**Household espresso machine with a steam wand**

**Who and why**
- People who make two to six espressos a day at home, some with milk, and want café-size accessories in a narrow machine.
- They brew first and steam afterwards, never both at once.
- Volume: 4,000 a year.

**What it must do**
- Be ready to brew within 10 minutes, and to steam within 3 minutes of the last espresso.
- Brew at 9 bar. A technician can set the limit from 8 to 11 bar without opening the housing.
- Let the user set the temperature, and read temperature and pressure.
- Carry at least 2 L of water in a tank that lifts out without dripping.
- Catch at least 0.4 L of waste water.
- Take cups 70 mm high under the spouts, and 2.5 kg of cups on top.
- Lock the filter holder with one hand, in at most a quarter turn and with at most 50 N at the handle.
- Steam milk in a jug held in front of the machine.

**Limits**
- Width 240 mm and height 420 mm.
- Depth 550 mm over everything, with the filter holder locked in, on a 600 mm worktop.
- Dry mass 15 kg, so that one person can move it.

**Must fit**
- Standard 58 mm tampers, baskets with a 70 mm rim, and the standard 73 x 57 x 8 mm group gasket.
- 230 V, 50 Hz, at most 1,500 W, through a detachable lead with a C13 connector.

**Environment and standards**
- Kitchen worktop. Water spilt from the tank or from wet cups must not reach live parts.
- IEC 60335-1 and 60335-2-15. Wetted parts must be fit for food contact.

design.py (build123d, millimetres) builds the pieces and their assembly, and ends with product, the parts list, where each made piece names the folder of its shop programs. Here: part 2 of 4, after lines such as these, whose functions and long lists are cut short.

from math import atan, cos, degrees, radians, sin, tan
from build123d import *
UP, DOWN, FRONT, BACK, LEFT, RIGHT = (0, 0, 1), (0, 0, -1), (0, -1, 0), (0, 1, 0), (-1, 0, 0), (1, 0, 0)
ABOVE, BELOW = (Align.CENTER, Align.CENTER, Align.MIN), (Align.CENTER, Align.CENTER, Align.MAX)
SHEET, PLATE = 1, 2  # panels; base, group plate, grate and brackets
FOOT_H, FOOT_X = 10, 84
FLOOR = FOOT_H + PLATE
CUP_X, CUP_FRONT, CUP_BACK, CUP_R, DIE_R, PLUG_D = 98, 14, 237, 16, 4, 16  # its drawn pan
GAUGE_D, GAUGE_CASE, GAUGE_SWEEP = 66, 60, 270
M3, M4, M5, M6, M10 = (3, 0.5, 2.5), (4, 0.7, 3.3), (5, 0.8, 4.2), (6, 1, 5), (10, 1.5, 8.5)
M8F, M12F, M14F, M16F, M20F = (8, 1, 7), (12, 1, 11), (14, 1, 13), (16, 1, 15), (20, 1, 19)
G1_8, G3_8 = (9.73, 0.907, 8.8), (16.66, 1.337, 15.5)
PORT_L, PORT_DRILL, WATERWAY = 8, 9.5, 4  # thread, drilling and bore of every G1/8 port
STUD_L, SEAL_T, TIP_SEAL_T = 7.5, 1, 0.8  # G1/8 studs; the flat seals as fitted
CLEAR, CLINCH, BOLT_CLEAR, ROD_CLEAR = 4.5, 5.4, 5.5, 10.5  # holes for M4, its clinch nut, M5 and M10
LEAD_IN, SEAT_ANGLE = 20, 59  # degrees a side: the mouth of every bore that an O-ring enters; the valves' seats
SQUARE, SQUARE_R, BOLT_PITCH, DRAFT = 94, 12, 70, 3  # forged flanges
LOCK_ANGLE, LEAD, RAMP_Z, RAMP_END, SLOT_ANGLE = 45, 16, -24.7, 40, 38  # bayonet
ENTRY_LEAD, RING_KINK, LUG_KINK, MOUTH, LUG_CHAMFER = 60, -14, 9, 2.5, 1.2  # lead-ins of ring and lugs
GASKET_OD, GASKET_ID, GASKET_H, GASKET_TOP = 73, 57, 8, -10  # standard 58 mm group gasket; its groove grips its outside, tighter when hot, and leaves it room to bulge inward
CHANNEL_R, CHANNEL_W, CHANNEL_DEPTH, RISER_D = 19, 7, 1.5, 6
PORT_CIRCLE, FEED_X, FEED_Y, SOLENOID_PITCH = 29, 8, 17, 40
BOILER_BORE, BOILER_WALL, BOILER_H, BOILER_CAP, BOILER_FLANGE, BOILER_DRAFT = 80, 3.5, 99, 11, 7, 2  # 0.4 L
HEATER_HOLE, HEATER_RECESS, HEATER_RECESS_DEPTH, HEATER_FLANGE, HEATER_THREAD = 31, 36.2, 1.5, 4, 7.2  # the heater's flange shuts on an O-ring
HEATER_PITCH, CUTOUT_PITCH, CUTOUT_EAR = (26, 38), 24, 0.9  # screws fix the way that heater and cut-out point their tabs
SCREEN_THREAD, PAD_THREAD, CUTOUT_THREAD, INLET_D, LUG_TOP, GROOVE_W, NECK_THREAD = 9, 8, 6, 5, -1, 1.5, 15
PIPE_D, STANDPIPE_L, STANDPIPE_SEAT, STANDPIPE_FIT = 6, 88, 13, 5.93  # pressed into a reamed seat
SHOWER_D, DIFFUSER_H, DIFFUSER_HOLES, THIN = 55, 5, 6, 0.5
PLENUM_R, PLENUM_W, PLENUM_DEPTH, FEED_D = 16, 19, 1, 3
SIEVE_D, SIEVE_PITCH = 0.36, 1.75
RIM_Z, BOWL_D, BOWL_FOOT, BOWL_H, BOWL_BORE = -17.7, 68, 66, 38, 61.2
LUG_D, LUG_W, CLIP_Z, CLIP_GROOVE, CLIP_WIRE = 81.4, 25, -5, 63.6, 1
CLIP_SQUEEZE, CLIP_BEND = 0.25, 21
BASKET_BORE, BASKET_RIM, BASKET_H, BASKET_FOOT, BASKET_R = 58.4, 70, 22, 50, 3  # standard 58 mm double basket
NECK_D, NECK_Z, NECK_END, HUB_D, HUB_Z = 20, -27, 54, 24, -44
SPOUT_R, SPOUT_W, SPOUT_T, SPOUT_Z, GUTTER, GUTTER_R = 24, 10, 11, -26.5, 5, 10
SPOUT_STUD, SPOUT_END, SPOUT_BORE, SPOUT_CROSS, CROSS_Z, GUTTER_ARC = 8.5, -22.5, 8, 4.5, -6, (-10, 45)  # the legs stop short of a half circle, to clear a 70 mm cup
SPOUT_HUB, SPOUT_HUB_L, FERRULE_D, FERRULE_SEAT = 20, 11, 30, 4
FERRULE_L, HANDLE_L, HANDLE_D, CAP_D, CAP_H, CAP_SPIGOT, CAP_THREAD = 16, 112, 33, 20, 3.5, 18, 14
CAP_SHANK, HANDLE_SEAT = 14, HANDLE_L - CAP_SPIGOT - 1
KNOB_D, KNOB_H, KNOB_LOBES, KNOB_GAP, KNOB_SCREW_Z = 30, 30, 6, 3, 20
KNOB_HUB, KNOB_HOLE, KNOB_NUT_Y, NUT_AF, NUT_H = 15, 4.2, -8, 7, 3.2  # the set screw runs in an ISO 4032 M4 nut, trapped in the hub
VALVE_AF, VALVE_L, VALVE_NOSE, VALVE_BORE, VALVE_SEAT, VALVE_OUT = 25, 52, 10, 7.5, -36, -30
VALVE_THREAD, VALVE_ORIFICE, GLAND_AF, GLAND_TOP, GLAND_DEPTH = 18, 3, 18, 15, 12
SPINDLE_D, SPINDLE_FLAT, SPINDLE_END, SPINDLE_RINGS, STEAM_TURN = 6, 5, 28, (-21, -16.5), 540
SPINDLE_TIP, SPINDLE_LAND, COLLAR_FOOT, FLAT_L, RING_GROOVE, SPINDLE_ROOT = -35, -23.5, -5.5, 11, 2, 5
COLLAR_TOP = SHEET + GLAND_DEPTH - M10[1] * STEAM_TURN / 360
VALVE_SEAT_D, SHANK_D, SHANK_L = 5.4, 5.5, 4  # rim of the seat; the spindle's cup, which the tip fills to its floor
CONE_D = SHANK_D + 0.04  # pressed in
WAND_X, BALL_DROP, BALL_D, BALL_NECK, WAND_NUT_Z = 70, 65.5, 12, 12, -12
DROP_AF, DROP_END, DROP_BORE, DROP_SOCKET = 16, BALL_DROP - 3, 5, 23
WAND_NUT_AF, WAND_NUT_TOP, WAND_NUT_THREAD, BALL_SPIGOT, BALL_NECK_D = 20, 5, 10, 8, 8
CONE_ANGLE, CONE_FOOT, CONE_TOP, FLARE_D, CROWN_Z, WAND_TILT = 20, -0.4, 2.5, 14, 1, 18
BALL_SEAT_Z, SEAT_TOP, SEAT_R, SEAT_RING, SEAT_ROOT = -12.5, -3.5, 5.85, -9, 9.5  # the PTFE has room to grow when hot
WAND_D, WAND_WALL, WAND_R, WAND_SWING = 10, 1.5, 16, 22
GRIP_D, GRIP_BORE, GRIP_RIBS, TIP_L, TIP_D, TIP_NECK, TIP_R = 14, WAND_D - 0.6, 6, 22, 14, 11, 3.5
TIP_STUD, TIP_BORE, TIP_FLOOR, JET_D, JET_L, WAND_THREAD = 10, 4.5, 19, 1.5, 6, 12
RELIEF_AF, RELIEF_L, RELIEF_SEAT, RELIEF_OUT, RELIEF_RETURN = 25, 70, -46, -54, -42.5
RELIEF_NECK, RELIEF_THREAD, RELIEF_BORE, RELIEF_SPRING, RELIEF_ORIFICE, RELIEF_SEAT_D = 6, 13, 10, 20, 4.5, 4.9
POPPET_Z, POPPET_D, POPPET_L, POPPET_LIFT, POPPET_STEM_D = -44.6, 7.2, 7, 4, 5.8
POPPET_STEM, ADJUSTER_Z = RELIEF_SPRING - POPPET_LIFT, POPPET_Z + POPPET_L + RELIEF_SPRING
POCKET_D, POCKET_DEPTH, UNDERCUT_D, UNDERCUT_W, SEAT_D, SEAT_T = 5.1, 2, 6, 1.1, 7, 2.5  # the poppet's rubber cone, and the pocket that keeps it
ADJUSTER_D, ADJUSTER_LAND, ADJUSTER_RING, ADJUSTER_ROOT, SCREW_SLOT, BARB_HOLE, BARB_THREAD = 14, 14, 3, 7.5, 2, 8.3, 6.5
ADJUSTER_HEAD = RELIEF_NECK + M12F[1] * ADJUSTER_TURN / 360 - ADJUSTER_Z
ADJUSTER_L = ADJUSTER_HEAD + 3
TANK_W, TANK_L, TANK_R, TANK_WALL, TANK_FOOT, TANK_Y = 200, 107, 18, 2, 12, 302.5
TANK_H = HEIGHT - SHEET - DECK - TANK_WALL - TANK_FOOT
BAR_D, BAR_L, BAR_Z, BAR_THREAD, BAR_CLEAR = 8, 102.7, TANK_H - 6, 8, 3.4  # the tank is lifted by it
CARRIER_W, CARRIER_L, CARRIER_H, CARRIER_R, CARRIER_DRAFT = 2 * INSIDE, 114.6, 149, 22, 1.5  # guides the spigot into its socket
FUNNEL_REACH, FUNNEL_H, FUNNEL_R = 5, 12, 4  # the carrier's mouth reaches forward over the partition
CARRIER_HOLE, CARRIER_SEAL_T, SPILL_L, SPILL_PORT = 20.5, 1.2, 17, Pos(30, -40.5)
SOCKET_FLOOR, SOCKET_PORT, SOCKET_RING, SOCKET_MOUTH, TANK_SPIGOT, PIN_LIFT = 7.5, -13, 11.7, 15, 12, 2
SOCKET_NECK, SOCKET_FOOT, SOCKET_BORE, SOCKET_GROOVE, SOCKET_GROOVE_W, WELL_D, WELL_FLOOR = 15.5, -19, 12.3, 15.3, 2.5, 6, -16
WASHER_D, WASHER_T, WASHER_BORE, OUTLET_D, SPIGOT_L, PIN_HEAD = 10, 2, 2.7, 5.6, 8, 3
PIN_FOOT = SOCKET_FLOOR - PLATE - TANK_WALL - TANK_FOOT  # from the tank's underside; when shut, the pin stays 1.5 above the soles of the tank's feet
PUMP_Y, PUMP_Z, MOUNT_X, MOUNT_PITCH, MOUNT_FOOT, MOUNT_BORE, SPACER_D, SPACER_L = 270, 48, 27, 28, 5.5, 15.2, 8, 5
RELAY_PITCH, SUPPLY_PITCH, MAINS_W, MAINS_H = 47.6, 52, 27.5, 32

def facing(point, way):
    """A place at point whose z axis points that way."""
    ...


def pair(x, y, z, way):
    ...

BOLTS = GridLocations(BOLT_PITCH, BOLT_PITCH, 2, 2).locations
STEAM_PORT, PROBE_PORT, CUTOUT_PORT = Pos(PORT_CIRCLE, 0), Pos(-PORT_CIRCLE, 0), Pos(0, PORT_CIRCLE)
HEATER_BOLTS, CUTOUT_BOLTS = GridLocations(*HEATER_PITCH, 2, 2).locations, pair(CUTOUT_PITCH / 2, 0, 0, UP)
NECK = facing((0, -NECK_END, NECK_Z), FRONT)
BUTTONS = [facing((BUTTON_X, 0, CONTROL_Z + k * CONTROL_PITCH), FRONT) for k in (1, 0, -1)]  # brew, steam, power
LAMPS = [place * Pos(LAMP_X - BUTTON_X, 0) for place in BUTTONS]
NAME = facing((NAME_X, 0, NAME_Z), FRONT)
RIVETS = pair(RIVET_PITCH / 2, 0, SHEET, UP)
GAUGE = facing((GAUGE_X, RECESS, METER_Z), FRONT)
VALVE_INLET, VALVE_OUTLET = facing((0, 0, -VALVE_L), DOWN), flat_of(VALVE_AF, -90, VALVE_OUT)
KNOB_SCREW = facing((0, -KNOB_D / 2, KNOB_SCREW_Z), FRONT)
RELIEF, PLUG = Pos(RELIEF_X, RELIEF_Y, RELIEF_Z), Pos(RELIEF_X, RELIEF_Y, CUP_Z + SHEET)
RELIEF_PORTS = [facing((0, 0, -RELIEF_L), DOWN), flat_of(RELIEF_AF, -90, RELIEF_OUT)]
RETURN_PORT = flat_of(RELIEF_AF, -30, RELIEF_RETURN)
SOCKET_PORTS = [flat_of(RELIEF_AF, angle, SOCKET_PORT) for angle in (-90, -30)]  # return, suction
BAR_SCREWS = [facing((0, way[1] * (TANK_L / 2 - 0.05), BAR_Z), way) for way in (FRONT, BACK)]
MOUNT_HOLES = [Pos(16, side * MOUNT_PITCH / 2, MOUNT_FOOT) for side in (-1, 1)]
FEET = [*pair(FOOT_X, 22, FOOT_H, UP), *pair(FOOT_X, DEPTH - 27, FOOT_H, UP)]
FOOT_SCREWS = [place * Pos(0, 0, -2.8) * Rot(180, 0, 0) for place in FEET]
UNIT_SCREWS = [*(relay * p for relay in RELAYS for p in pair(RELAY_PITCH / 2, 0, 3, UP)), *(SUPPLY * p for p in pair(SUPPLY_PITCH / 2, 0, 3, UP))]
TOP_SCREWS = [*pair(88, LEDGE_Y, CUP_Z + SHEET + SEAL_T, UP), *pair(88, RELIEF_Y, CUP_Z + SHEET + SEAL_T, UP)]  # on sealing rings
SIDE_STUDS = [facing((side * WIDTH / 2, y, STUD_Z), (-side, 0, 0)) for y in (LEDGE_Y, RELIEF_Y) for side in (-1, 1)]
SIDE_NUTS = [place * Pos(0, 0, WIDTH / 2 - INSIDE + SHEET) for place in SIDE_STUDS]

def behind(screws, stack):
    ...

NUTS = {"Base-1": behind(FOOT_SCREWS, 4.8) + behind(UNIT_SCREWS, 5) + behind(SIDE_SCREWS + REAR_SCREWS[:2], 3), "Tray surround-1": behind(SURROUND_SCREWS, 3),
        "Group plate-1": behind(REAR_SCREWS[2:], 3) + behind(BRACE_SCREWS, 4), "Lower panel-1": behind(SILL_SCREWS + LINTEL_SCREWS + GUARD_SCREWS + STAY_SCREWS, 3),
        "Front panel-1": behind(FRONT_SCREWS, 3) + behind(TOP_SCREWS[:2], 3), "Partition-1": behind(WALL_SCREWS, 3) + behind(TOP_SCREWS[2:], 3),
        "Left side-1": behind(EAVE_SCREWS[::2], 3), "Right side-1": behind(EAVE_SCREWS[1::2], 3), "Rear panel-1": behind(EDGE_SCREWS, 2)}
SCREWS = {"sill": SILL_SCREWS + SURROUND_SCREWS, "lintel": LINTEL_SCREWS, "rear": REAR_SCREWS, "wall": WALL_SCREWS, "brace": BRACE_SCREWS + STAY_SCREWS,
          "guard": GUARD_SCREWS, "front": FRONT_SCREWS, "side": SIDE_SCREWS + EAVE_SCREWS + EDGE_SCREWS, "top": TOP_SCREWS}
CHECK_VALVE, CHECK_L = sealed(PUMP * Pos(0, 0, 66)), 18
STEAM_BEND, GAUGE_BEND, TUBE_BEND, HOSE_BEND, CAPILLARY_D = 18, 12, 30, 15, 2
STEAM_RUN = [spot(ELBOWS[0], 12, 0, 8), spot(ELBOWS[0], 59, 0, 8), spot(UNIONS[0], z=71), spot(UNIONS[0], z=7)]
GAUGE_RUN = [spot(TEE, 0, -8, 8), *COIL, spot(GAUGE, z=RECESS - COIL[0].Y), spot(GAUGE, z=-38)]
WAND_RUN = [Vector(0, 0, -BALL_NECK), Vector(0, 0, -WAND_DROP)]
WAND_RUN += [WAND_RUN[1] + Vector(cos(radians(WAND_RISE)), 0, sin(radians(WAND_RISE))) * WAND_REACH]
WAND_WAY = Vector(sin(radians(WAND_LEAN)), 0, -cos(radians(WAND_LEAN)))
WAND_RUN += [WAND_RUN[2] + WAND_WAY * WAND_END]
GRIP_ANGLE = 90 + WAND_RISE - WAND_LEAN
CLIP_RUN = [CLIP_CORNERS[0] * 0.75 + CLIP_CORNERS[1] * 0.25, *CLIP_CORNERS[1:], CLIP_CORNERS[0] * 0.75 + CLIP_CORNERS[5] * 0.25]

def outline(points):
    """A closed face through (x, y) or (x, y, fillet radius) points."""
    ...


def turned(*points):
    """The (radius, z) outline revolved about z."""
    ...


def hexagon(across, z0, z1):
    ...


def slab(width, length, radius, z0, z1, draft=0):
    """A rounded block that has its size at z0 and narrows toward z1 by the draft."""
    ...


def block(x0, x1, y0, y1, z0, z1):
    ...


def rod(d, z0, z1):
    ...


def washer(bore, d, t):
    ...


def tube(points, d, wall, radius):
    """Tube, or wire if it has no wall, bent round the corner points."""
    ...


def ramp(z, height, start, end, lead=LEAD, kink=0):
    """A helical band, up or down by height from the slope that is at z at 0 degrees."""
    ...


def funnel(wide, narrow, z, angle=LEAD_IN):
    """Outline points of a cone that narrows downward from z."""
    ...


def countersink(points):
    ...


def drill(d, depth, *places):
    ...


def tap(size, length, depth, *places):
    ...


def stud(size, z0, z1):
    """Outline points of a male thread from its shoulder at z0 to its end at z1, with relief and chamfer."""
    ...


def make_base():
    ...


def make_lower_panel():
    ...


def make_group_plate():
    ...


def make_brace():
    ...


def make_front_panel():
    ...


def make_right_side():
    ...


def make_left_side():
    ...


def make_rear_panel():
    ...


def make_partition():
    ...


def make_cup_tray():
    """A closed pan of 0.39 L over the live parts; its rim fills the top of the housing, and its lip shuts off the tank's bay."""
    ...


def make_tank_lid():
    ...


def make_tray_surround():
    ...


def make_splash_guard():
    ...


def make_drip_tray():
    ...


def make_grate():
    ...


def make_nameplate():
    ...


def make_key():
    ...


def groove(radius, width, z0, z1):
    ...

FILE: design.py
def boiler_r(z, wall=BOILER_WALL):
    return BOILER_BORE / 2 + wall - z * tan(radians(BOILER_DRAFT))


def boiler_room():
    top = BOILER_H - BOILER_CAP
    return turned((0, -5), (boiler_r(-5, 0), -5), (boiler_r(top, 0), top, 3), (0, top))


def boiler_shell(stock=0):
    top = BOILER_H + stock
    with BuildPart() as solid:
        add(slab(SQUARE, SQUARE, SQUARE_R, 0, BOILER_FLANGE, DRAFT))
        add(turned((0, 0), (45, 0), (45, BOILER_FLANGE), (boiler_r(BOILER_FLANGE), BOILER_FLANGE, 1.5), (boiler_r(top), top, 2 + stock), (0, top)))
    return solid.part


def make_boiler():
    top = Pos(0, 0, BOILER_H)
    with BuildPart() as boiler:
        add(boiler_shell())
        add(boiler_room(), mode=Mode.SUBTRACT)
        drill(BOLT_CLEAR, BOILER_FLANGE, *[bolt * Pos(0, 0, BOILER_FLANGE) for bolt in BOLTS])
        drill(HEATER_HOLE, BOILER_CAP, top)
        drill(HEATER_RECESS, HEATER_RECESS_DEPTH, top)
        drill(G1_8[0], BOILER_CAP + 1, top * STEAM_PORT)
        drill(M6[0], BOILER_CAP, top * PROBE_PORT)
        tap(M4, HEATER_THREAD, HEATER_THREAD + 1.3, *[top * bolt for bolt in HEATER_BOLTS])
        tap(M3, CUTOUT_THREAD, CUTOUT_THREAD + 1.5, *[top * CUTOUT_PORT * bolt for bolt in CUTOUT_BOLTS])
    return boiler.part


def make_boiler_jacket():
    low, top = BOILER_FLANGE + 8, BOILER_H - 4
    with BuildPart() as jacket:
        add(turned((boiler_r(low) - 1, low), (boiler_r(low) + 5, low, 1), (boiler_r(top) + 5, top, 1), (boiler_r(top) - 1, top)))
    return jacket.part


def make_standpipe():
    with BuildPart() as pipe:
        Cylinder(PIPE_D / 2, STANDPIPE_L, align=ABOVE)
        Hole(WATERWAY / 2)
    return pipe.part


def make_group_gasket():
    with BuildPart() as gasket:
        add(turned((GASKET_ID / 2, 0, 0.5), (GASKET_OD / 2, 0, 0.5), (GASKET_OD / 2, -GASKET_H, 0.5), (GASKET_ID / 2, -GASKET_H, 0.5)))
    return gasket.part


def make_diffuser():
    with BuildPart() as diffuser:
        Cylinder(SHOWER_D / 2, DIFFUSER_H, align=BELOW)
        add(groove(PLENUM_R, PLENUM_W, -DIFFUSER_H, PLENUM_DEPTH - DIFFUSER_H), mode=Mode.SUBTRACT)
        Hole(BOLT_CLEAR / 2)
        drill(FEED_D, DIFFUSER_H, *PolarLocations(CHANNEL_R, DIFFUSER_HOLES).locations)
    return diffuser.part


def sieve(first, last):
    """Rings of holes, one pitch apart both ways."""
    return [place for k in range(first, last + 1) for place in PolarLocations(k * SIEVE_PITCH, 6 * k).locations]


SCREEN_HOLES, BASKET_HOLES = sieve(4, 14), sieve(1, 12)


def make_shower_screen():
    with BuildPart() as screen:
        Cylinder(SHOWER_D / 2, THIN, align=BELOW)
        Hole(BOLT_CLEAR / 2)
        drill(SIEVE_D, THIN, *SCREEN_HOLES)
    return screen.part


# Portafilter

def bowl_room():
    return turned((0, 3), (BOWL_BORE / 2 + 0.1, 3), (BOWL_FOOT / 2 - 3, 4.5 - BOWL_H, 2), (0, 3.5 - BOWL_H))  # takes straight-sided baskets too


def bowl():
    """The portafilter's outside, without its lugs."""
    with BuildPart() as solid:
        add(turned((0, 0), (BOWL_D / 2, 0), (BOWL_D / 2, -10.5), (BOWL_FOOT / 2, 0.8 - BOWL_H, 4), (HUB_D / 2, -BOWL_H, 2), (HUB_D / 2, HUB_Z), (0, HUB_Z)))
        add(NECK * turned((0, 0), (NECK_D / 2, 0), (NECK_D / 2, 16 - NECK_END, 8), (0, 16 - NECK_END)))
    return solid.part


def lugs(d, top, low):
    with BuildPart() as solid:
        with BuildSketch(Plane.XY.offset(low)):
            add(outline([(-45, 1 - LUG_W / 2), (0, -1 - LUG_W / 2), (45, 1 - LUG_W / 2), (45, LUG_W / 2 - 1), (0, 1 + LUG_W / 2), (-45, LUG_W / 2 - 1)]))
            Circle(d / 2, mode=Mode.INTERSECT)
            Circle(BOWL_D / 2 - 1, mode=Mode.SUBTRACT)
        extrude(amount=top - low, dir=UP)
    return solid.part


def make_portafilter():
    with BuildPart() as body:
        add(lugs(LUG_D, LUG_TOP, -9))
        add(turned((LUG_D / 2 - LUG_CHAMFER, LUG_TOP), (LUG_D / 2, LUG_TOP), (LUG_D / 2, LUG_TOP - LUG_CHAMFER)), mode=Mode.SUBTRACT)
        with PolarLocations(0, 2):
            add(ramp(RAMP_Z - RIM_Z, -5, -30, 30), mode=Mode.SUBTRACT)
            add(ramp(RAMP_Z - RIM_Z, -5, LUG_KINK - 5, LUG_KINK + 15, ENTRY_LEAD, LUG_KINK), mode=Mode.SUBTRACT)
        add(bowl())
        add(bowl_room(), mode=Mode.SUBTRACT)
        drill(CLIP_GROOVE, GROOVE_W, Pos(0, 0, CLIP_Z + GROOVE_W / 2))
        drill(G3_8[0], -HUB_Z, Pos())  # the thread for the spout is female
        tap(M10, NECK_THREAD, NECK_THREAD + 3, NECK)
    return body.part


def arch():
    """The spout's two legs, with draft to both faces."""
    lean, outer, inner = SPOUT_T / 2 * tan(radians(DRAFT)), SPOUT_R, SPOUT_R - SPOUT_W
    with BuildPart() as solid:
        with BuildSketch(Plane.XY.offset(SPOUT_Z)):
            add(outline([(inner, 0), (inner + lean, -SPOUT_T / 2, 1.5), (outer - lean, -SPOUT_T / 2, 1.5), (outer, 0), (outer - lean, SPOUT_T / 2, 1.5), (inner + lean, SPOUT_T / 2, 1.5)]))
        revolve(axis=Axis((0, 0, SPOUT_Z), FRONT), revolution_arc=180)
        with BuildSketch(Plane.YZ):
            add(outline([(0, SPOUT_END), (SPOUT_T, SPOUT_END + 2 * lean), (SPOUT_T, 0), (-SPOUT_T, 0), (-SPOUT_T, SPOUT_END + 2 * lean)]))
        extrude(amount=SPOUT_R + 1, both=True, mode=Mode.INTERSECT)
    return solid.part


SPOUT_BOSS = [(0, -SPOUT_HUB_L - 0.5), (SPOUT_HUB / 2, -SPOUT_HUB_L, 1.5)]

def make_spout():
    with BuildPart() as spout:
        add(arch())
        add(turned(*SPOUT_BOSS, (SPOUT_HUB / 2, 0), *stud(G3_8, 0, SPOUT_STUD), (0, SPOUT_STUD)))
        drill(SPOUT_BORE, SPOUT_STUD - CROSS_Z + 2, Pos(0, 0, SPOUT_STUD))
        drill(SPOUT_CROSS, 2 * SPOUT_R, facing((SPOUT_R, 0, CROSS_Z), RIGHT))
        with BuildSketch(Plane(facing((0, 0, SPOUT_Z), FRONT))):
            SlotArc(Edge.make_circle(SPOUT_R - GUTTER + GUTTER_R, Plane.XY, *GUTTER_ARC), 2 * GUTTER_R)  # open gutters down both legs
            mirror(about=Plane.YZ)
        extrude(amount=GUTTER / 2, both=True, mode=Mode.SUBTRACT)
    return spout.part


def basket_form(t, top):
    """The basket's inside, grown by t, with its rim running out to top."""
    r, foot, low = BASKET_BORE / 2 + t, BASKET_FOOT / 2 + t, THIN - BASKET_H - t
    return [(0, low), (foot, low, BASKET_R + t), (r, -10 - t / 6, 10 + t), (r, THIN - t, 1.5 - t), (top, THIN - t)]


def make_basket():
    with BuildPart() as basket:
        add(turned(*basket_form(THIN, BASKET_RIM / 2), *basket_form(0, BASKET_RIM / 2)[::-1]))
        drill(SIEVE_D, THIN, *[Pos(0, 0, THIN - BASKET_H) * hole for hole in BASKET_HOLES])
    return basket.part


def make_basket_clip():  # its six sides press on the basket, which pulls out with about 20 N
    return tube(CLIP_RUN, CLIP_WIRE, 0, CLIP_BEND)


def make_ferrule():
    with BuildPart() as ferrule:
        add(turned((ROD_CLEAR / 2, 0), (NECK_D / 2, 0), (NECK_D / 2, 2, 3), (FERRULE_D / 2, 10, 3), (FERRULE_D / 2, FERRULE_L, 1),
                   (NECK_D / 2, FERRULE_L), (NECK_D / 2, FERRULE_L - FERRULE_SEAT), (ROD_CLEAR / 2, FERRULE_L - FERRULE_SEAT)))
    return ferrule.part


def make_handle():
    with BuildPart() as handle:
        add(turned((6.2, -3), (9.85, -3), (9.85, 0), (14, 0, 1), (11.5, 22, 120), (HANDLE_D / 2 + 0.3, HANDLE_L - 14, 30), (HANDLE_D / 2 - 1.5, HANDLE_L, 4.5),
                   (7.35, HANDLE_L), (7.15, HANDLE_SEAT), (ROD_CLEAR / 2, HANDLE_SEAT)))
    return handle.part


def make_handle_cap():
    with BuildPart() as cap:
        add(turned((0, -CAP_SPIGOT), (CAP_SHANK / 2 - 0.5, -CAP_SPIGOT), (CAP_SHANK / 2, 0.5 - CAP_SPIGOT), (CAP_SHANK / 2, 0),
                   (CAP_D / 2, 0), (CAP_D / 2, 2.5, 1.5), (5, CAP_H, 15), (0, CAP_H)))
        tap(M10, CAP_THREAD, CAP_THREAD + 3, facing((0, 0, -CAP_SPIGOT), DOWN))
    return cap.part


# Steam valve and wand

VALVE_LEAD_IN, RELIEF_LEAD_IN = funnel(M10[2], VALVE_BORE, VALVE_NOSE - VALVE_THREAD - 3), funnel(M12F[2], RELIEF_BORE, RELIEF_NECK - RELIEF_THREAD - 2)
DROP_LEAD_IN = funnel(BALL_D + 1, BALL_D, DROP_END)


def make_valve_body():
    nose = Pos(0, 0, VALVE_NOSE)
    with BuildPart() as body:
        add(hexagon(VALVE_AF, -VALVE_L, 0))
        add(turned((0, 0), *stud(M14F, 0, VALVE_NOSE), (0, VALVE_NOSE)))
        tap(M10, VALVE_THREAD, VALVE_THREAD + 3, nose)
        drill(VALVE_BORE, VALVE_NOSE - VALVE_SEAT, nose)
        tap(G1_8, PORT_L, PORT_DRILL, VALVE_INLET, VALVE_OUTLET)
        drill(VALVE_ORIFICE, VALVE_L, Pos())
        countersink(VALVE_LEAD_IN)
        countersink(funnel(VALVE_SEAT_D, VALVE_ORIFICE, VALVE_SEAT, SEAT_ANGLE))
    return body.part


def make_spindle():
    tip, nose, land, crest = SPINDLE_TIP, VALVE_BORE / 2 - 0.2, VALVE_BORE / 2 - 0.05, M10[0] / 2
    with BuildPart() as spindle:
        add(turned((0, tip), (nose, tip), (nose, SPINDLE_LAND - 1), (land, SPINDLE_LAND), (land, COLLAR_FOOT),
                   (crest - 1, COLLAR_FOOT), (crest, COLLAR_FOOT + 0.5), (crest, COLLAR_TOP - 0.5), (crest - 1, COLLAR_TOP),
                   (SPINDLE_D / 2, COLLAR_TOP), (SPINDLE_D / 2, SPINDLE_END - 0.5), (SPINDLE_D / 2 - 0.5, SPINDLE_END), (0, SPINDLE_END)))
        add([groove(SPINDLE_ROOT / 2 + 1, 2, z - RING_GROOVE / 2, z + RING_GROOVE / 2) for z in SPINDLE_RINGS], mode=Mode.SUBTRACT)
        drill(SHANK_D, SHANK_L, facing((0, 0, tip), DOWN))
        add(block(-4, 4, -4, SPINDLE_D / 2 - SPINDLE_FLAT, SPINDLE_END - FLAT_L, SPINDLE_END), mode=Mode.SUBTRACT)  # flat for the knob
    return spindle.part


def make_spindle_tip():  # the cone alone stops the spindle, so wear is taken up; the shank is longer than the stroke
    shank, rim = CONE_D / 2, VALVE_SEAT - SPINDLE_TIP + (CONE_D - VALVE_SEAT_D) / 2 / tan(radians(SEAT_ANGLE))
    cone = funnel(CONE_D, 2, rim, SEAT_ANGLE)
    with BuildPart() as tip:
        add(turned((0, SHANK_L), (shank - 0.3, SHANK_L), (shank, SHANK_L - 0.6), *cone, (0, cone[1][1])))
    return tip.part


def make_gland_nut():  # clamps the panel and stops the spindle
    with BuildPart() as nut:
        add(hexagon(GLAND_AF, SHEET, GLAND_TOP))
        tap(M14F, GLAND_DEPTH - 1.5, GLAND_DEPTH, facing((0, 0, SHEET), DOWN))
        Hole(SPINDLE_D / 2 + 0.1)
    return nut.part


def make_knob(drilled=True):
    with BuildPart() as knob:
        for z, draft in ((0, 0.5), (KNOB_H, 0)):
            with BuildSketch(Plane.XY.offset(z)) as lobes:
                Circle(KNOB_D / 2 + draft)
                with PolarLocations(KNOB_D / 2 + 8.5, KNOB_LOBES):
                    Circle(10 - draft, mode=Mode.SUBTRACT)
                fillet(lobes.vertices(), 3 + draft)
        loft(ruled=True)
        add(turned((0, 0), (17, 0), (17, KNOB_H - 6.5), (8, KNOB_H, 18), (0, KNOB_H)), mode=Mode.INTERSECT)
        add(turned((0, 0), (11.2, 0), (10.9, KNOB_HUB), (3.15, KNOB_HUB), (3.05, SPINDLE_END - KNOB_GAP), (0, SPINDLE_END - KNOB_GAP)), mode=Mode.SUBTRACT)
        add(block(-4, 4, -4, SPINDLE_D / 2 - SPINDLE_FLAT - 0.1, KNOB_HUB, SPINDLE_END - KNOB_GAP))  # the flat carries the torque
        with Locations((0, KNOB_NUT_Y + NUT_H / 2 + 0.1)):
            add(slab(NUT_AF + 0.3, NUT_H + 0.3, 0.3, KNOB_HUB, KNOB_SCREW_Z + 4.3, 0.5), mode=Mode.SUBTRACT)  # pocket for the nut
        if drilled:
            drill(KNOB_HOLE, KNOB_D / 2 + 1, KNOB_SCREW * Pos(0, 0, 1))
    return knob.part


def make_drop_tube():
    with BuildPart() as drop:
        add(hexagon(DROP_AF, 0, BALL_DROP + WAND_NUT_Z))
        add(turned((0, -STUD_L), *stud(G1_8, 0, -STUD_L)[::-1], *stud(M16F, BALL_DROP + WAND_NUT_Z, DROP_END), (0, DROP_END)))
        drill(BALL_D, DROP_SOCKET, Pos(0, 0, DROP_END))
        countersink(DROP_LEAD_IN)
        Hole(DROP_BORE / 2)
    return drop.part


def make_ball_seat():
    touch = BALL_D / 2 * 2 ** 0.5
    with BuildPart() as seat:
        add(turned((WATERWAY / 2, BALL_SEAT_Z), (SEAT_R, BALL_SEAT_Z), (SEAT_R, SEAT_TOP), (touch + SEAT_TOP, SEAT_TOP), (WATERWAY / 2, WATERWAY / 2 - touch)))
        add(groove(SEAT_ROOT / 2 + 1, 2, SEAT_RING - RING_GROOVE / 2, SEAT_RING + RING_GROOVE / 2), mode=Mode.SUBTRACT)
    return seat.part


def make_wand_nut():
    cone = lambda z: ((BALL_D / 2 - z * sin(radians(CONE_ANGLE))) / cos(radians(CONE_ANGLE)), z)
    with BuildPart() as nut:
        add(hexagon(WAND_NUT_AF, WAND_NUT_Z, CROWN_Z))
        add(turned((0, CROWN_Z), (9.75, CROWN_Z), (9.75, WAND_NUT_TOP, 1), (0, WAND_NUT_TOP)))
        drill(M16F[0], WAND_NUT_THREAD, facing((0, 0, WAND_NUT_Z), DOWN))
        add(turned((0, WAND_NUT_Z), (M16F[2] / 2, WAND_NUT_Z), (M16F[2] / 2, CONE_FOOT), cone(CONE_FOOT), cone(CONE_TOP),
                   (cone(CONE_TOP)[0], CONE_TOP + 0.3), (FLARE_D / 2, WAND_NUT_TOP), (0, WAND_NUT_TOP)), mode=Mode.SUBTRACT)
    return nut.part


def make_wand_ball():
    with BuildPart() as ball:
        Sphere(BALL_D / 2)
        add(rod(BALL_NECK_D, -BALL_NECK, 0))
        add(rod(WAND_D - 2 * WAND_WALL - 0.1, -BALL_NECK - BALL_SPIGOT, 0))  # brazed into the tube
        Hole(WATERWAY / 2)
    return ball.part


def make_wand():
    with BuildPart() as wand:
        add(tube(WAND_RUN, WAND_D, WAND_WALL, WAND_R))
        drill(M8F[0], WAND_THREAD, facing(WAND_RUN[3], tuple(WAND_WAY)))
    return wand.part


def make_wand_grip():
    """z runs down the wand from the end of its second bend, whose centre lies toward +x."""
    bend, bore = Axis((WAND_R, 0, 0), FRONT), GRIP_BORE / 2
    with BuildPart() as grip:
        with BuildSketch():
            Circle(GRIP_D / 2 - 0.5)
            Circle(bore, mode=Mode.SUBTRACT)
        revolve(axis=bend, revolution_arc=GRIP_ANGLE)
        add(turned((bore, 0), (GRIP_D / 2 - 0.5, 0), (GRIP_D / 2 + 0.3, 5, 0.8), (bore, 5)))
        rib = turned((bore + 1, -0.65), (GRIP_D / 2 + 0.2, -0.65, 0.45), (GRIP_D / 2 + 0.2, 0.65, 0.45), (bore + 1, 0.65))
        add([rib.rotate(bend, GRIP_ANGLE - 6 - 12.5 * k) for k in range(GRIP_RIBS)])
    return grip.part


TIP_JETS = [Rot(0, 0, angle) * Pos(1.2, 0, TIP_L - 4) * Rot(0, 15, 0) * Pos(0, 0, 5) for angle in (0, 180)]


def make_steam_tip():
    with BuildPart() as tip:
        add(turned((0, -TIP_STUD), *stud(M8F, 0, -TIP_STUD)[::-1], (TIP_NECK / 2, 0, 0.4), (TIP_NECK / 2, 4, 10), (TIP_D / 2, 13, 15), (TIP_D / 2, TIP_L, TIP_R), (0, TIP_L)))
        drill(TIP_BORE, TIP_STUD + TIP_FLOOR, facing((0, 0, -TIP_STUD), DOWN))
        drill(JET_D, JET_L, *TIP_JETS)
    return tip.part


# Expansion valve and tank

def make_relief_body():
    with BuildPart() as body:
        add(hexagon(RELIEF_AF, -RELIEF_L, 0))
        add(turned((0, 0), *stud(M16F, 0, RELIEF_NECK), (0, RELIEF_NECK)))
        tap(M12F, RELIEF_THREAD, RELIEF_THREAD + 2, Pos(0, 0, RELIEF_NECK))
        drill(RELIEF_BORE, -RELIEF_SEAT, Pos())
        tap(G1_8, PORT_L, PORT_DRILL, *RELIEF_PORTS)
        drill(RELIEF_ORIFICE, RELIEF_L + RELIEF_SEAT, RELIEF_PORTS[0])
        countersink(RELIEF_LEAD_IN)
        countersink(funnel(RELIEF_SEAT_D, RELIEF_ORIFICE, RELIEF_SEAT, SEAT_ANGLE))  # the steeper rubber cone seals on its inner edge
        drill(WATERWAY, RELIEF_AF / 2, RELIEF_PORTS[1])
        drill(M5[0], BARB_HOLE, RETURN_PORT)
    return body.part


def make_poppet():
    stem, top = POPPET_STEM_D / 2, POPPET_L + POPPET_STEM
    with BuildPart() as poppet:
        add(turned((0, 0), (POPPET_D / 2, 0), (POPPET_D / 2, 5), (RELIEF_BORE / 2 - 0.15, 5.5), (RELIEF_BORE / 2 - 0.15, POPPET_L),
                   (stem, POPPET_L), (stem, top - 0.5), (stem - 0.5, top), (0, top)))
        drill(POCKET_D, POCKET_DEPTH, facing((0, 0, 0), DOWN))
        drill(UNDERCUT_D, UNDERCUT_W, Pos(0, 0, POCKET_DEPTH))
    return poppet.part


def make_valve_seat():
    """A 90 degree cone; its bead snaps into the poppet."""
    neck, bead, under = POCKET_D / 2 - 0.05, UNDERCUT_D / 2 - 0.05, POCKET_DEPTH - UNDERCUT_W
    with BuildPart() as seat:
        add(turned((0, -SEAT_T), (SEAT_D / 2 + 0.5 - SEAT_T, -SEAT_T), (SEAT_D / 2, -0.5), (SEAT_D / 2, 0), (neck, 0), (neck, under), (bead, under), (bead, POCKET_DEPTH), (0, POCKET_DEPTH)))
    return seat.part


def make_adjuster():
    land, crest, head = RELIEF_BORE / 2 - 0.05, M12F[0] / 2, ADJUSTER_D / 2
    with BuildPart() as adjuster:
        add(turned((0, 0), (land - 0.5, 0), (land, 0.5), (land, ADJUSTER_LAND), (crest, ADJUSTER_LAND + 0.5), *stud(M12F, ADJUSTER_HEAD, 0)[2::-1],
                   (head, ADJUSTER_HEAD), (head, ADJUSTER_L - 0.5), (head - 0.5, ADJUSTER_L), (0, ADJUSTER_L)))
        add(groove(ADJUSTER_ROOT / 2 + 1, 2, ADJUSTER_RING - RING_GROOVE / 2, ADJUSTER_RING + RING_GROOVE / 2), mode=Mode.SUBTRACT)
        add(block(-head, head, -SCREW_SLOT / 2, SCREW_SLOT / 2, ADJUSTER_L - SCREW_SLOT, ADJUSTER_L), mode=Mode.SUBTRACT)
    return adjuster.part


def make_tank_socket():
    with BuildPart() as socket:
        add(hexagon(RELIEF_AF, SOCKET_FOOT, 0))
        add(turned((0, 0), *stud(M20F, 0, SOCKET_NECK), (0, SOCKET_NECK)))
        add(turned((0, SOCKET_FLOOR), (SOCKET_BORE / 2, SOCKET_FLOOR), (SOCKET_BORE / 2, SOCKET_NECK - 1.5), (SOCKET_MOUTH / 2, SOCKET_NECK), (0, SOCKET_NECK)), mode=Mode.SUBTRACT)
        drill(SOCKET_GROOVE, SOCKET_GROOVE_W, Pos(0, 0, SOCKET_RING + SOCKET_GROOVE_W / 2))
        drill(WELL_D, SOCKET_FLOOR - WELL_FLOOR, Pos(0, 0, SOCKET_FLOOR))
        tap(M5, BARB_THREAD, RELIEF_AF / 2 - 1, *SOCKET_PORTS)
    return socket.part


def carrier_form(inset):
    """The tank carrier's outside, less inset."""
    with BuildPart() as solid:
        add(slab(CARRIER_W - 2 * inset, CARRIER_L - 2 * inset, CARRIER_R - inset, CARRIER_H, inset, CARRIER_DRAFT))
        fillet(solid.edges().group_by(Axis.Z)[0], 2 * TANK_WALL - inset)
        with Locations((0, -FUNNEL_REACH / 2)):
            add(slab(CARRIER_W - 2 * inset, CARRIER_L + FUNNEL_REACH - 2 * inset, FUNNEL_R - inset, CARRIER_H, CARRIER_H - FUNNEL_H + inset, CARRIER_DRAFT))
    return solid.part


def make_tank_carrier():
    """Lines the tank's bay, and drains what is spilt there to the drip tray."""
    with BuildPart() as carrier:
        add(carrier_form(0))
        add(carrier_form(TANK_WALL), mode=Mode.SUBTRACT)
        chamfer(carrier.faces().sort_by(Axis.Z)[-1].inner_wires()[0].edges(), 1)
        with Locations(SPILL_PORT):
            add(turned((0, 1), (2.6, 1), (2.6, 0), (2.15, -SPILL_L), (0, -SPILL_L)))
            add(turned((0, TANK_WALL), (1.6, TANK_WALL), (1.3, -SPILL_L), (0, -SPILL_L)), mode=Mode.SUBTRACT)
        drill(CARRIER_HOLE, TANK_WALL, Pos(0, 0, TANK_WALL))
    return carrier.part


def tank_form(inset):
    """The tank's outside, less inset."""
    return slab(TANK_W - 2 * inset, TANK_L - 2 * inset, TANK_R - inset, TANK_H, inset, 1)


def make_tank(drilled=True):
    """Fits either way round."""
    with BuildPart() as tank:
        add(tank_form(0))
        fillet(tank.edges().group_by(Axis.Z)[0], 2 * TANK_WALL)
        with BuildPart(mode=Mode.SUBTRACT) as room:
            add(tank_form(TANK_WALL))
            fillet(room.edges().group_by(Axis.Z)[0], TANK_WALL)
        with GridLocations(160, 70, 2, 2):
            add(turned((4.6, 0), (4.8, -TANK_FOOT), (5.9, -TANK_FOOT), (6.1, 0)))
        add(turned((4.2, 0), (4.35, -SPIGOT_L), (5.4, -SPIGOT_L), (TANK_SPIGOT / 2 - 0.02, 1.2 - SPIGOT_L), (TANK_SPIGOT / 2 + 0.1, 0)))
        if drilled:
            drill(OUTLET_D, TANK_WALL, Pos(0, 0, TANK_WALL))
            drill(BAR_CLEAR, 2 * TANK_WALL, *BAR_SCREWS)
    return tank.part


def make_tank_bar():
    with BuildPart() as bar:
        Cylinder(BAR_D / 2, BAR_L)
        tap(M3, BAR_THREAD, BAR_THREAD + 2, facing((0, 0, BAR_L / 2), UP), facing((0, 0, -BAR_L / 2), DOWN))
    return bar.part

def make_tank_pin():
    neck = TANK_WALL + PIN_LIFT
    with BuildPart() as pin:
        add(turned((0, PIN_FOOT), (4, PIN_FOOT), (4, PIN_FOOT + PIN_HEAD), (2.6, PIN_FOOT + PIN_HEAD), (2.6, neck),
                   (1.55, neck), (1.55, neck + WASHER_T), (2.2, neck + WASHER_T), (1.2, neck + 5), (0, neck + 5)))
        with PolarLocations(0, 4):
            add(block(0.7, 4, 0.7, 4, PIN_FOOT, neck), mode=Mode.SUBTRACT)  # water passes between the fins
    return pin.part


def make_tank_washer():
    with BuildPart() as disc:
        Cylinder(WASHER_D / 2, WASHER_T, align=ABOVE)
        Hole(WASHER_BORE / 2)
    return disc.part


def make_pump_mount():
    with BuildPart() as mount:
        with BuildSketch(Plane.YZ):
            add(outline([(-21, 0), (21, 0), (21, MOUNT_FOOT), (13, PUMP_Z - FLOOR + 14, 10), (-13, PUMP_Z - FLOOR + 14, 10), (-21, MOUNT_FOOT)]))
        extrude(amount=6, dir=RIGHT)
        add(block(0, 23, -21, 21, 0, MOUNT_FOOT))
        drill(MOUNT_BORE, 6, facing((6, 0, PUMP_Z - FLOOR), RIGHT))
        drill(SPACER_D - 0.3, MOUNT_FOOT, *MOUNT_HOLES)
    return mount.part


def make_steam_pipe():
    return tube(STEAM_RUN, PIPE_D, (PIPE_D - WATERWAY) / 2, STEAM_BEND)


def make_capillary():
    return tube(GAUGE_RUN, CAPILLARY_D, THIN, GAUGE_BEND)


# Springs: outside, wire, active coils, free and fitted length
WAND_SPRING = (10, 1.4, 4, 17.5, 13.5)  # 53 N on the ball
POPPET_SPRING = (8, 0.9, 8, RELIEF_SPRING + 7.2, RELIEF_SPRING)  # 14.4 N on the 4.5 mm orifice: 9 bar, and 1.25 bar a turn
TANK_SPRING = (7.6, 0.5, 3, 9.5, -PIN_FOOT - PIN_HEAD)


def make_spring(outside, wire, coils, free, fitted):
    with BuildPart() as spring:
        Cylinder(outside / 2, fitted, align=ABOVE)
        Hole(outside / 2 - wire)
    return spring.part


# Bought parts, modelled simply

def make_screw(d, length, head, height, key, crown):
    """A socket screw; crown rounds its head."""
    with BuildPart() as screw:
        add(turned((0, -length), (0.38 * d, -length), (d / 2, 0.12 * d - length), (d / 2, 0), (head / 2, 0), (head / 2, height, crown), (0, height)))
        add(hexagon(key, 0.45 * height, height), mode=Mode.SUBTRACT)
    return screw.part


def make_button_screw(d, length):  # ISO 7380
    with BuildPart() as screw:
        add(turned((0, -length), (0.38 * d, -length), (d / 2, 0.12 * d - length), (d / 2, 0), (0.95 * d, 0), (0.95 * d, 0.08 * d), (0.68 * d, 0.48 * d, 0.6 * d), (0.39 * d, 0.55 * d), (0, 0.55 * d)))
        add(hexagon(0.6 * d + 0.1, 0.2 * d, d), mode=Mode.SUBTRACT)
    return screw.part


def make_nut(d, across, height):
    with BuildPart() as nut:
        add(hexagon(across, 0, height))
        Hole(d / 2)
    return nut.part


def make_o_ring(bore, cord):
    return Torus((bore + cord) / 2, cord / 2)


def make_foot():
    return turned((2.15, 0), (10, 0), (8.5, -FOOT_H, 1.1), (4.5, -FOOT_H), (4.5, -2.8), (5.3, -2.8), (5.3, -1.8), (2.15, -1.8))


def tabs(points, length=7, width=2.8):
    """Push-on tabs that end at points, standing along z."""
    return [Pos(x, y, z) * block(-0.4, 0.4, -width / 2, width / 2, *((0, length) if z < 0 else (-length, 0))) for x, y, z in points]


def flat_tabs(points):
    """6.3 mm tabs that end at points, lying along y so that their receptacles stay clear of the cup tray."""
    return [Pos(x, y, z) * block(-3.15, 3.15, *((0, 14) if y < 0 else (-14, 0)), -0.4, 0.4) for x, y, z in points]


BUTTON_TABS = [(x, y, -33) for y in (3, -3) for x in (-4, 4)]  # two poles
LAMP_TABS = [(-1.8, 0, -15), (1.8, 0, -15)]  # solder pins
HEATER_TABS = [(-9, -12, 12.4), (9, -12, 12.4), (0, -28, HEATER_FLANGE + 0.4)]  # the last is the earth
CUTOUT_TABS, PROBE_TABS = [(-5, 16, 11), (5, 16, 11)], [(-1.5, 0, 15), (1.5, 0, 15)]
MAINS_TABS = [(7, 3, -32), (-7, 3, -32), (0, 7, -32)]  # live, neutral, earth
COIL_TABS = [(-6, -22, 28), (6, -22, 28)]
PUMP_TABS = [(-8, -32, 0), (8, -32, 0)]
RELAY_TABS = [(x, y, 17) for x in (-24.3, 24.3) for y in (-12.7, 12.7)]  # load, then control
SUPPLY_TABS = [(x, y, 26) for x in (-16, 16) for y in (-8, 8)]  # mains, then 5 V


def make_switch_body():
    with BuildPart() as body:
        add(turned((0, -26), (7, -26), (7, -15), (8, -15), (8, 0), (10.25, 0), (10.25, 2.4, 0.8), (8.8, 2.4), (6.6, 1), (6.6, -3), (0, -3)))
        add(tabs(BUTTON_TABS))
    return body.part


def make_lamp():
    with BuildPart() as lamp:
        add(turned((0, -11), (3.1, -11), (3.1, -7), (3.85, -1.2), (3.45, -1.2), (3.45, 0), (4.5, 0), (4.5, 3, 2.6), (0, 3)))
        add(tabs(LAMP_TABS, 4, 1))
    return lamp.part


def make_gauge_case():
    with BuildPart() as case:
        add(turned((0, 0.5), (GAUGE_CASE / 2, 0.5), (GAUGE_CASE / 2, -26, 2), (6, -26), (6, -36), (0, -36)))
        add(hexagon(9, -46, -36))
        drill(2, 8, facing((0, 0, -46), DOWN))
    return case.part


def make_gauge_dial():
    with BuildPart() as dial:
        with BuildSketch(Plane.XY.offset(0.5)):
            Circle(GAUGE_CASE / 2)
            with PolarLocations(22, 9, -45, GAUGE_SWEEP, endpoint=True):
                Rectangle(5, 0.7, mode=Mode.SUBTRACT)
            with PolarLocations(23, 17, -45, GAUGE_SWEEP, endpoint=True):
                Rectangle(3, 0.4, mode=Mode.SUBTRACT)
        extrude(amount=0.5)
    return dial.part


def make_gauge_pointer():
    with BuildPart() as pointer:
        with BuildSketch(Plane.XY.offset(1.2)):
            Circle(2.8)
            add(outline([(24, 0.25), (-4, 0.9), (-11.5, 3.6, 1), (-11.5, -3.6, 1), (-4, -0.9), (24, -0.25)]), rotation=90 + GAUGE_SWEEP / 2)
        extrude(amount=0.6)
        Hole(0.8)
    return pointer.part


def make_heater():
    """The coil lies low, on cold legs, with 120 ml of water between it and the standpipe's mouth."""
    coil, turns, pitch, low = 11.2, 6, 7.5, 7 - BOILER_H
    with BuildPart() as heater:
        with BuildLine() as path:
            Helix(pitch, turns * pitch, coil, center=(0, 0, low))
        with BuildSketch(Plane(path.line @ 0, z_dir=path.line % 0)):
            Circle(3.25)
        sweep(is_frenet=True)
        add([block(-3.4, coil + 3.4, -3.4, 1, low - 3.6, low + 3.6), rod(6.5, low, 0), Pos(coil, 0) * rod(7, low + turns * pitch - 3.6, 0)])
        with BuildSketch():
            Circle(19)
            for bolt in HEATER_BOLTS[:2]:
                SlotCenterPoint((0, 0), bolt.position, 9)
        extrude(amount=HEATER_FLANGE)
        drill(CLEAR, HEATER_FLANGE, *[bolt * Pos(0, 0, HEATER_FLANGE) for bolt in HEATER_BOLTS])
        add(rod(HEATER_HOLE - 0.3, -9, 0))
        add([Pos(x, 0) * rod(7, HEATER_FLANGE, z - 0.4) for x, _, z in HEATER_TABS[:2]] + flat_tabs(HEATER_TABS))
    return heater.part


def make_cutout():
    """A half-inch disc switch; its fixed bracket stands just clear of the boiler, so the screws press the cap on it."""
    with BuildPart() as cutout:
        with BuildSketch(Plane.XY.offset(0.1)):
            Circle(9)
            SlotCenterToCenter(CUTOUT_PITCH, 8)
            with Locations(*CUTOUT_BOLTS):
                Circle(1.7, mode=Mode.SUBTRACT)
        extrude(amount=CUTOUT_EAR - 0.1)
        add([rod(15, 0, 12), rod(3, 12, 17), *flat_tabs(CUTOUT_TABS)])
    return cutout.part


def make_probe():
    with BuildPart() as probe:
        add([rod(3, -40, 0), rod(M6[0], -9, 0), hexagon(10, 0, 5), rod(6, 5, 9), *tabs(PROBE_TABS, 6, 1)])
    return probe.part


def tail(bore):
    """A barbed tail for 4 mm hose, along z."""
    return turned((bore / 2, 0), (2, 0), (2, 2.8), (2.4, 2.8), (1.9, 6.5), (2.4, 6.5), (1.9, 10.3), (2.4, 10.3), (1.9, 14), (bore / 2, 14))


def make_hose_barb():
    with BuildPart() as barb:
        add([hexagon(8, 0, 4), rod(M5[0], -4.5, -0.8), rod(4, -0.8, 0), Pos(0, 0, 4) * tail(2.5)])
        Hole(1.25)
    return barb.part


def make_drain():
    """A bulkhead elbow whose mouth looks down into the drip tray."""
    mouth = facing((0, 4, -10.3), BACK)
    with BuildPart() as drain:
        add([hexagon(10, -3, 0), block(-4, 4, -3.5, 4, -12.5, -3), rod(M6[0], 0, 6), Pos(0, 0, 6) * tail(2.5)])
        drill(2.5, 17, Pos(0, 0, 6))
        drill(2.8, 5.5, mouth)
    return drain.part


def make_solenoid():
    with BuildPart() as valve:
        add([slab(SOLENOID_PITCH + 10, 18, 3, 0, 10), rod(13, 10, 44), slab(28, 28, 4, 12, 44), hexagon(14, 44, 50), Pos(0, 0, 50) * tail(2.5)])
        add([Pos(x, y, z) * block(-0.4, 0.4, 0, 8, -3, 3) for x, y, z in COIL_TABS])
        add([rod(2.5, 0, 50), rod(10.6, 6, 36), Pos(FEED_X, 0) * rod(2.5, 0, 8), block(4, FEED_X, -1, 1, 6.5, 8)], mode=Mode.SUBTRACT)
        drill(7.4, 1.15, facing((0, 0, 0), DOWN), facing((FEED_X, 0, 0), DOWN))
        drill(CLEAR, 10, *pair(SOLENOID_PITCH / 2, 0, 10, UP))
    return valve.part


def make_pump():
    with BuildPart() as pump:
        add([slab(48, 48, 6, -MOUNT_X, MOUNT_X), rod(16, -38, 38), rod(16, 38, 66), Pos(0, 0, -38) * Rot(180, 0, 0) * tail(2.5)])
        add([Pos(x, y, z) * block(-0.4, 0.4, 0, 8, -3, 3) for x, y, z in PUMP_TABS])
        Hole(1.25)
        drill(G1_8[0], PORT_L + 1, Pos(0, 0, 66))
    return pump.part


def make_check_valve():
    with BuildPart() as valve:
        add([rod(G1_8[0], -STUD_L, 0), hexagon(14, 0, CHECK_L)])
        Hole(WATERWAY / 2)
        drill(G1_8[0], PORT_L + 1, Pos(0, 0, CHECK_L))
    return valve.part


def make_grommet(hole, bore, d):
    return turned((bore / 2, 2), (d / 2, 2, 0.8), (d / 2, 0), (hole / 2, 0), (hole / 2, -PLATE), (d / 2, -PLATE), (d / 2, -PLATE - 2, 0.8), (bore / 2, -PLATE - 2))


def make_union(length=17):
    """A straight G1/8 fitting with its compression nut, for 6 mm tube."""
    with BuildPart() as union:
        add([rod(G1_8[0], -STUD_L, 0), hexagon(14, 0, length - 12), rod(10, 0, length), hexagon(12, length - 10, length)])
        Hole(WATERWAY / 2)
        drill(PIPE_D, 10, Pos(0, 0, length))
    return union.part


def make_elbow(gauge_port=False):
    branch = facing((22, 0, 8), RIGHT)
    with BuildPart() as elbow:
        add([rod(G1_8[0], -STUD_L, 0), hexagon(14, 0, 2), slab(12, 12, 1, 2, 14), branch * rod(10, -17, 0), branch * hexagon(12, -10, 0)])
        add(rod(WATERWAY + 0.5, -STUD_L, 11), mode=Mode.SUBTRACT)
        drill(WATERWAY, 22, branch)
        drill(PIPE_D, 10, branch)
        if gauge_port:
            side = facing((0, -16, 8), FRONT)
            add(side * hexagon(9, -10, 0))
            drill(2, 8, side)
            drill(1.2, 16, side)
    return elbow.part


def make_relay():
    with BuildPart() as relay:
        add([slab(60, 45, 2, 0, 3), slab(59, 44, 2, 3, 14), slab(36, 44, 2, 14, 23), *[Pos(x, y) * rod(8, 14, z) for x, y, z in RELAY_TABS]])
        with Locations(*pair(RELAY_PITCH / 2 + 3, 0, 0, UP)):
            add(slab(16, 10, 4.9, 3, 23), mode=Mode.SUBTRACT)
        drill(CLEAR, 3, *pair(RELAY_PITCH / 2, 0, 3, UP))
    return relay.part


def make_supply():
    with BuildPart() as supply:
        add([slab(SUPPLY_PITCH + 10, 28, 3, 0, 3), slab(42, 28, 2, 3, 20), *tabs(SUPPLY_TABS, 6, 4.8)])
        drill(CLEAR, 3, *pair(SUPPLY_PITCH / 2, 0, 3, UP))
    return supply.part


def make_mains_inlet():
    with BuildPart() as inlet:
        add([slab(31, 36, 2, 0, 3), slab(MAINS_W - 0.4, MAINS_H - 0.4, 2.3, -24, 0), *tabs(MAINS_TABS, 8, 6.3)])
        with BuildSketch(Plane.XZ):
            Polygon((-14.75, -1.2), (-13.25, -8), (13.25, -8), (14.75, -1.2), align=None)  # snaps
        extrude(amount=4, both=True)
        with BuildSketch(Plane.XY.offset(3)):
            Polygon((-12.3, -3.3), (12.3, -3.3), (12.3, 8.3), (7.3, 13.3), (-7.3, 13.3), (-12.3, 8.3), align=None)
        extrude(amount=-16.5, mode=Mode.SUBTRACT)
        add([Pos(x, y) * block(-1, 1, -2, 2, -14, 1.5) for x, y, _ in MAINS_TABS])
        add(block(-12, 12, -14.2, -6.2, 1.5, 3) - block(-11.5, 11.5, -13.7, -6.7, 1.5, 3), mode=Mode.SUBTRACT)  # drawer of the fuse
    return inlet.part


def make_inlet_boot():
    with BuildPart() as boot:
        add(slab(MAINS_W + 2, MAINS_H + 2, 3.5, -48, -9))
        add(slab(MAINS_W - 2, MAINS_H - 2, 2, -48, -9), mode=Mode.SUBTRACT)
    return boot.part


def make_earth_tag():
    with BuildPart() as tag:
        add([rod(8, 0, 1.6), block(0, 8, -2, 2, 0, 1.6), facing((7, 0, 2.1), RIGHT) * rod(4.2, 0, 7)])
        Hole(2.15)
    return tag.part


def make_tact_switch():
    with BuildPart() as body:
        add([block(-3, 3, -3, 3, 0, 3.5), block(-4.5, 4.5, 1.9, 2.6, 0, 0.3), block(-4.5, 4.5, -2.6, -1.9, 0, 0.3)])
        drill(3.7, 1.3, Pos(0, 0, 3.5))
    return body.part


if __name__ == "__main__":
    screw, clinch = make_button_screw(4, 6), turned((2, -0.9), (2.7, -0.9), (2.7, 0), (3.95, 0), (3.95, 2), (2, 2))
    switch, button, switch_nut = make_switch_body(), turned((0, -0.4), (6.5, -0.4), (6.5, 2.6, 0.5), (0, 2.6)), make_nut(16, 19, 2.5)
    lamp, barb, key, mount, elbow = make_lamp(), make_hose_barb(), make_key(), make_pump_mount(), make_elbow()
    tapping = turned((0, -9.5), (0.3, -9.5), (1.45, -7.2), (1.45, 0), (2.75, 0), (2.75, 2.4, 1), (0, 2.4))
    adjuster_at = RELIEF * Pos(0, 0, ADJUSTER_Z)
    assembly = Compound(children=[
        Pos() * make_base(),  # Base-1
        Pos() * make_lower_panel(),  # Lower panel-1
        Pos() * make_group_plate(),  # Group plate-1
        Pos() * make_brace(),  # Brace-1
        Pos() * make_front_panel(),  # Front panel-1
        Pos() * make_left_side(),  # Left side-1
        Pos() * make_right_side(),  # Right side-1
        Pos() * make_rear_panel(),  # Rear panel-1
        Pos() * make_partition(),  # Partition-1
        Pos() * make_cup_tray(),  # Cup tray-1
        *[place * washer(4.2, 8, SEAL_T) for place in behind(TOP_SCREWS, 0)],  # Tray seal
        PLUG * turned((0, 1.5), (10, 1.5, 1), (10, 0), (PLUG_D / 2 + 0.2, 0), (PLUG_D / 2 + 0.2, -2), (PLUG_D / 2 - 0.5, -3), (0, -3)),  # Tray plug-1
        Pos() * make_tank_lid(),  # Tank lid-1
        Pos() * make_tray_surround(),  # Tray surround-1
        Pos() * make_splash_guard(),  # Splash guard-1
        Pos() * make_drip_tray(),  # Drip tray-1
        Pos() * make_grate(),  # Grate-1
        NAME * make_nameplate(),  # Nameplate-1
        *[NAME * place * turned((0, 1.2), (1.75, 1.2, 1.15), (1.75, 0), (1, 0), (1, -2), (1.75, -2), (1.75, -3.2, 1.15), (0, -3.2)) for place in RIVETS],  # Rivet
        *[place * make_foot() for place in FEET],  # Foot
        *[place * groove(3.725, 3.15, -2.8, -1.8) for place in FEET],  # Foot washer

        *[place * screw for places in SCREWS.values() for place in places],  # Panel screw
        *[place * make_button_screw(4, 8) for place in FOOT_SCREWS + UNIT_SCREWS],  # Base screw
        *[place * clinch for places in NUTS.values() for place in places],  # Clinch nut
        *[place * rod(4, 0, 8) for place in SIDE_STUDS],  # Side stud
        *[place * make_nut(4, 7, 5) for place in SIDE_NUTS],  # Side nut
        *[place * switch for place in BUTTONS],  # Switch body
        *[place * button for place in BUTTONS],  # Switch button
        *[place * switch_nut for place in behind(BUTTONS, SHEET)],  # Switch nut
        *[place * lamp for place in LAMPS[:2]],  # Orange lamp
        LAMPS[2] * lamp,  # Green lamp-1
        GAUGE * make_gauge_case(),  # Gauge case-1
        GAUGE * turned((GAUGE_CASE / 2, 0), (GAUGE_D / 2, 0), (GAUGE_D / 2, 5, 3), (27.5, 5, 0.5), (27.5, 4), (28, 4), (28, 3), (27.5, 3), (27.5, 1), (GAUGE_CASE / 2, 1)),  # Gauge bezel-1
        GAUGE * make_gauge_dial(),  # Gauge dial-1
        GAUGE * make_gauge_pointer(),  # Gauge pointer-1
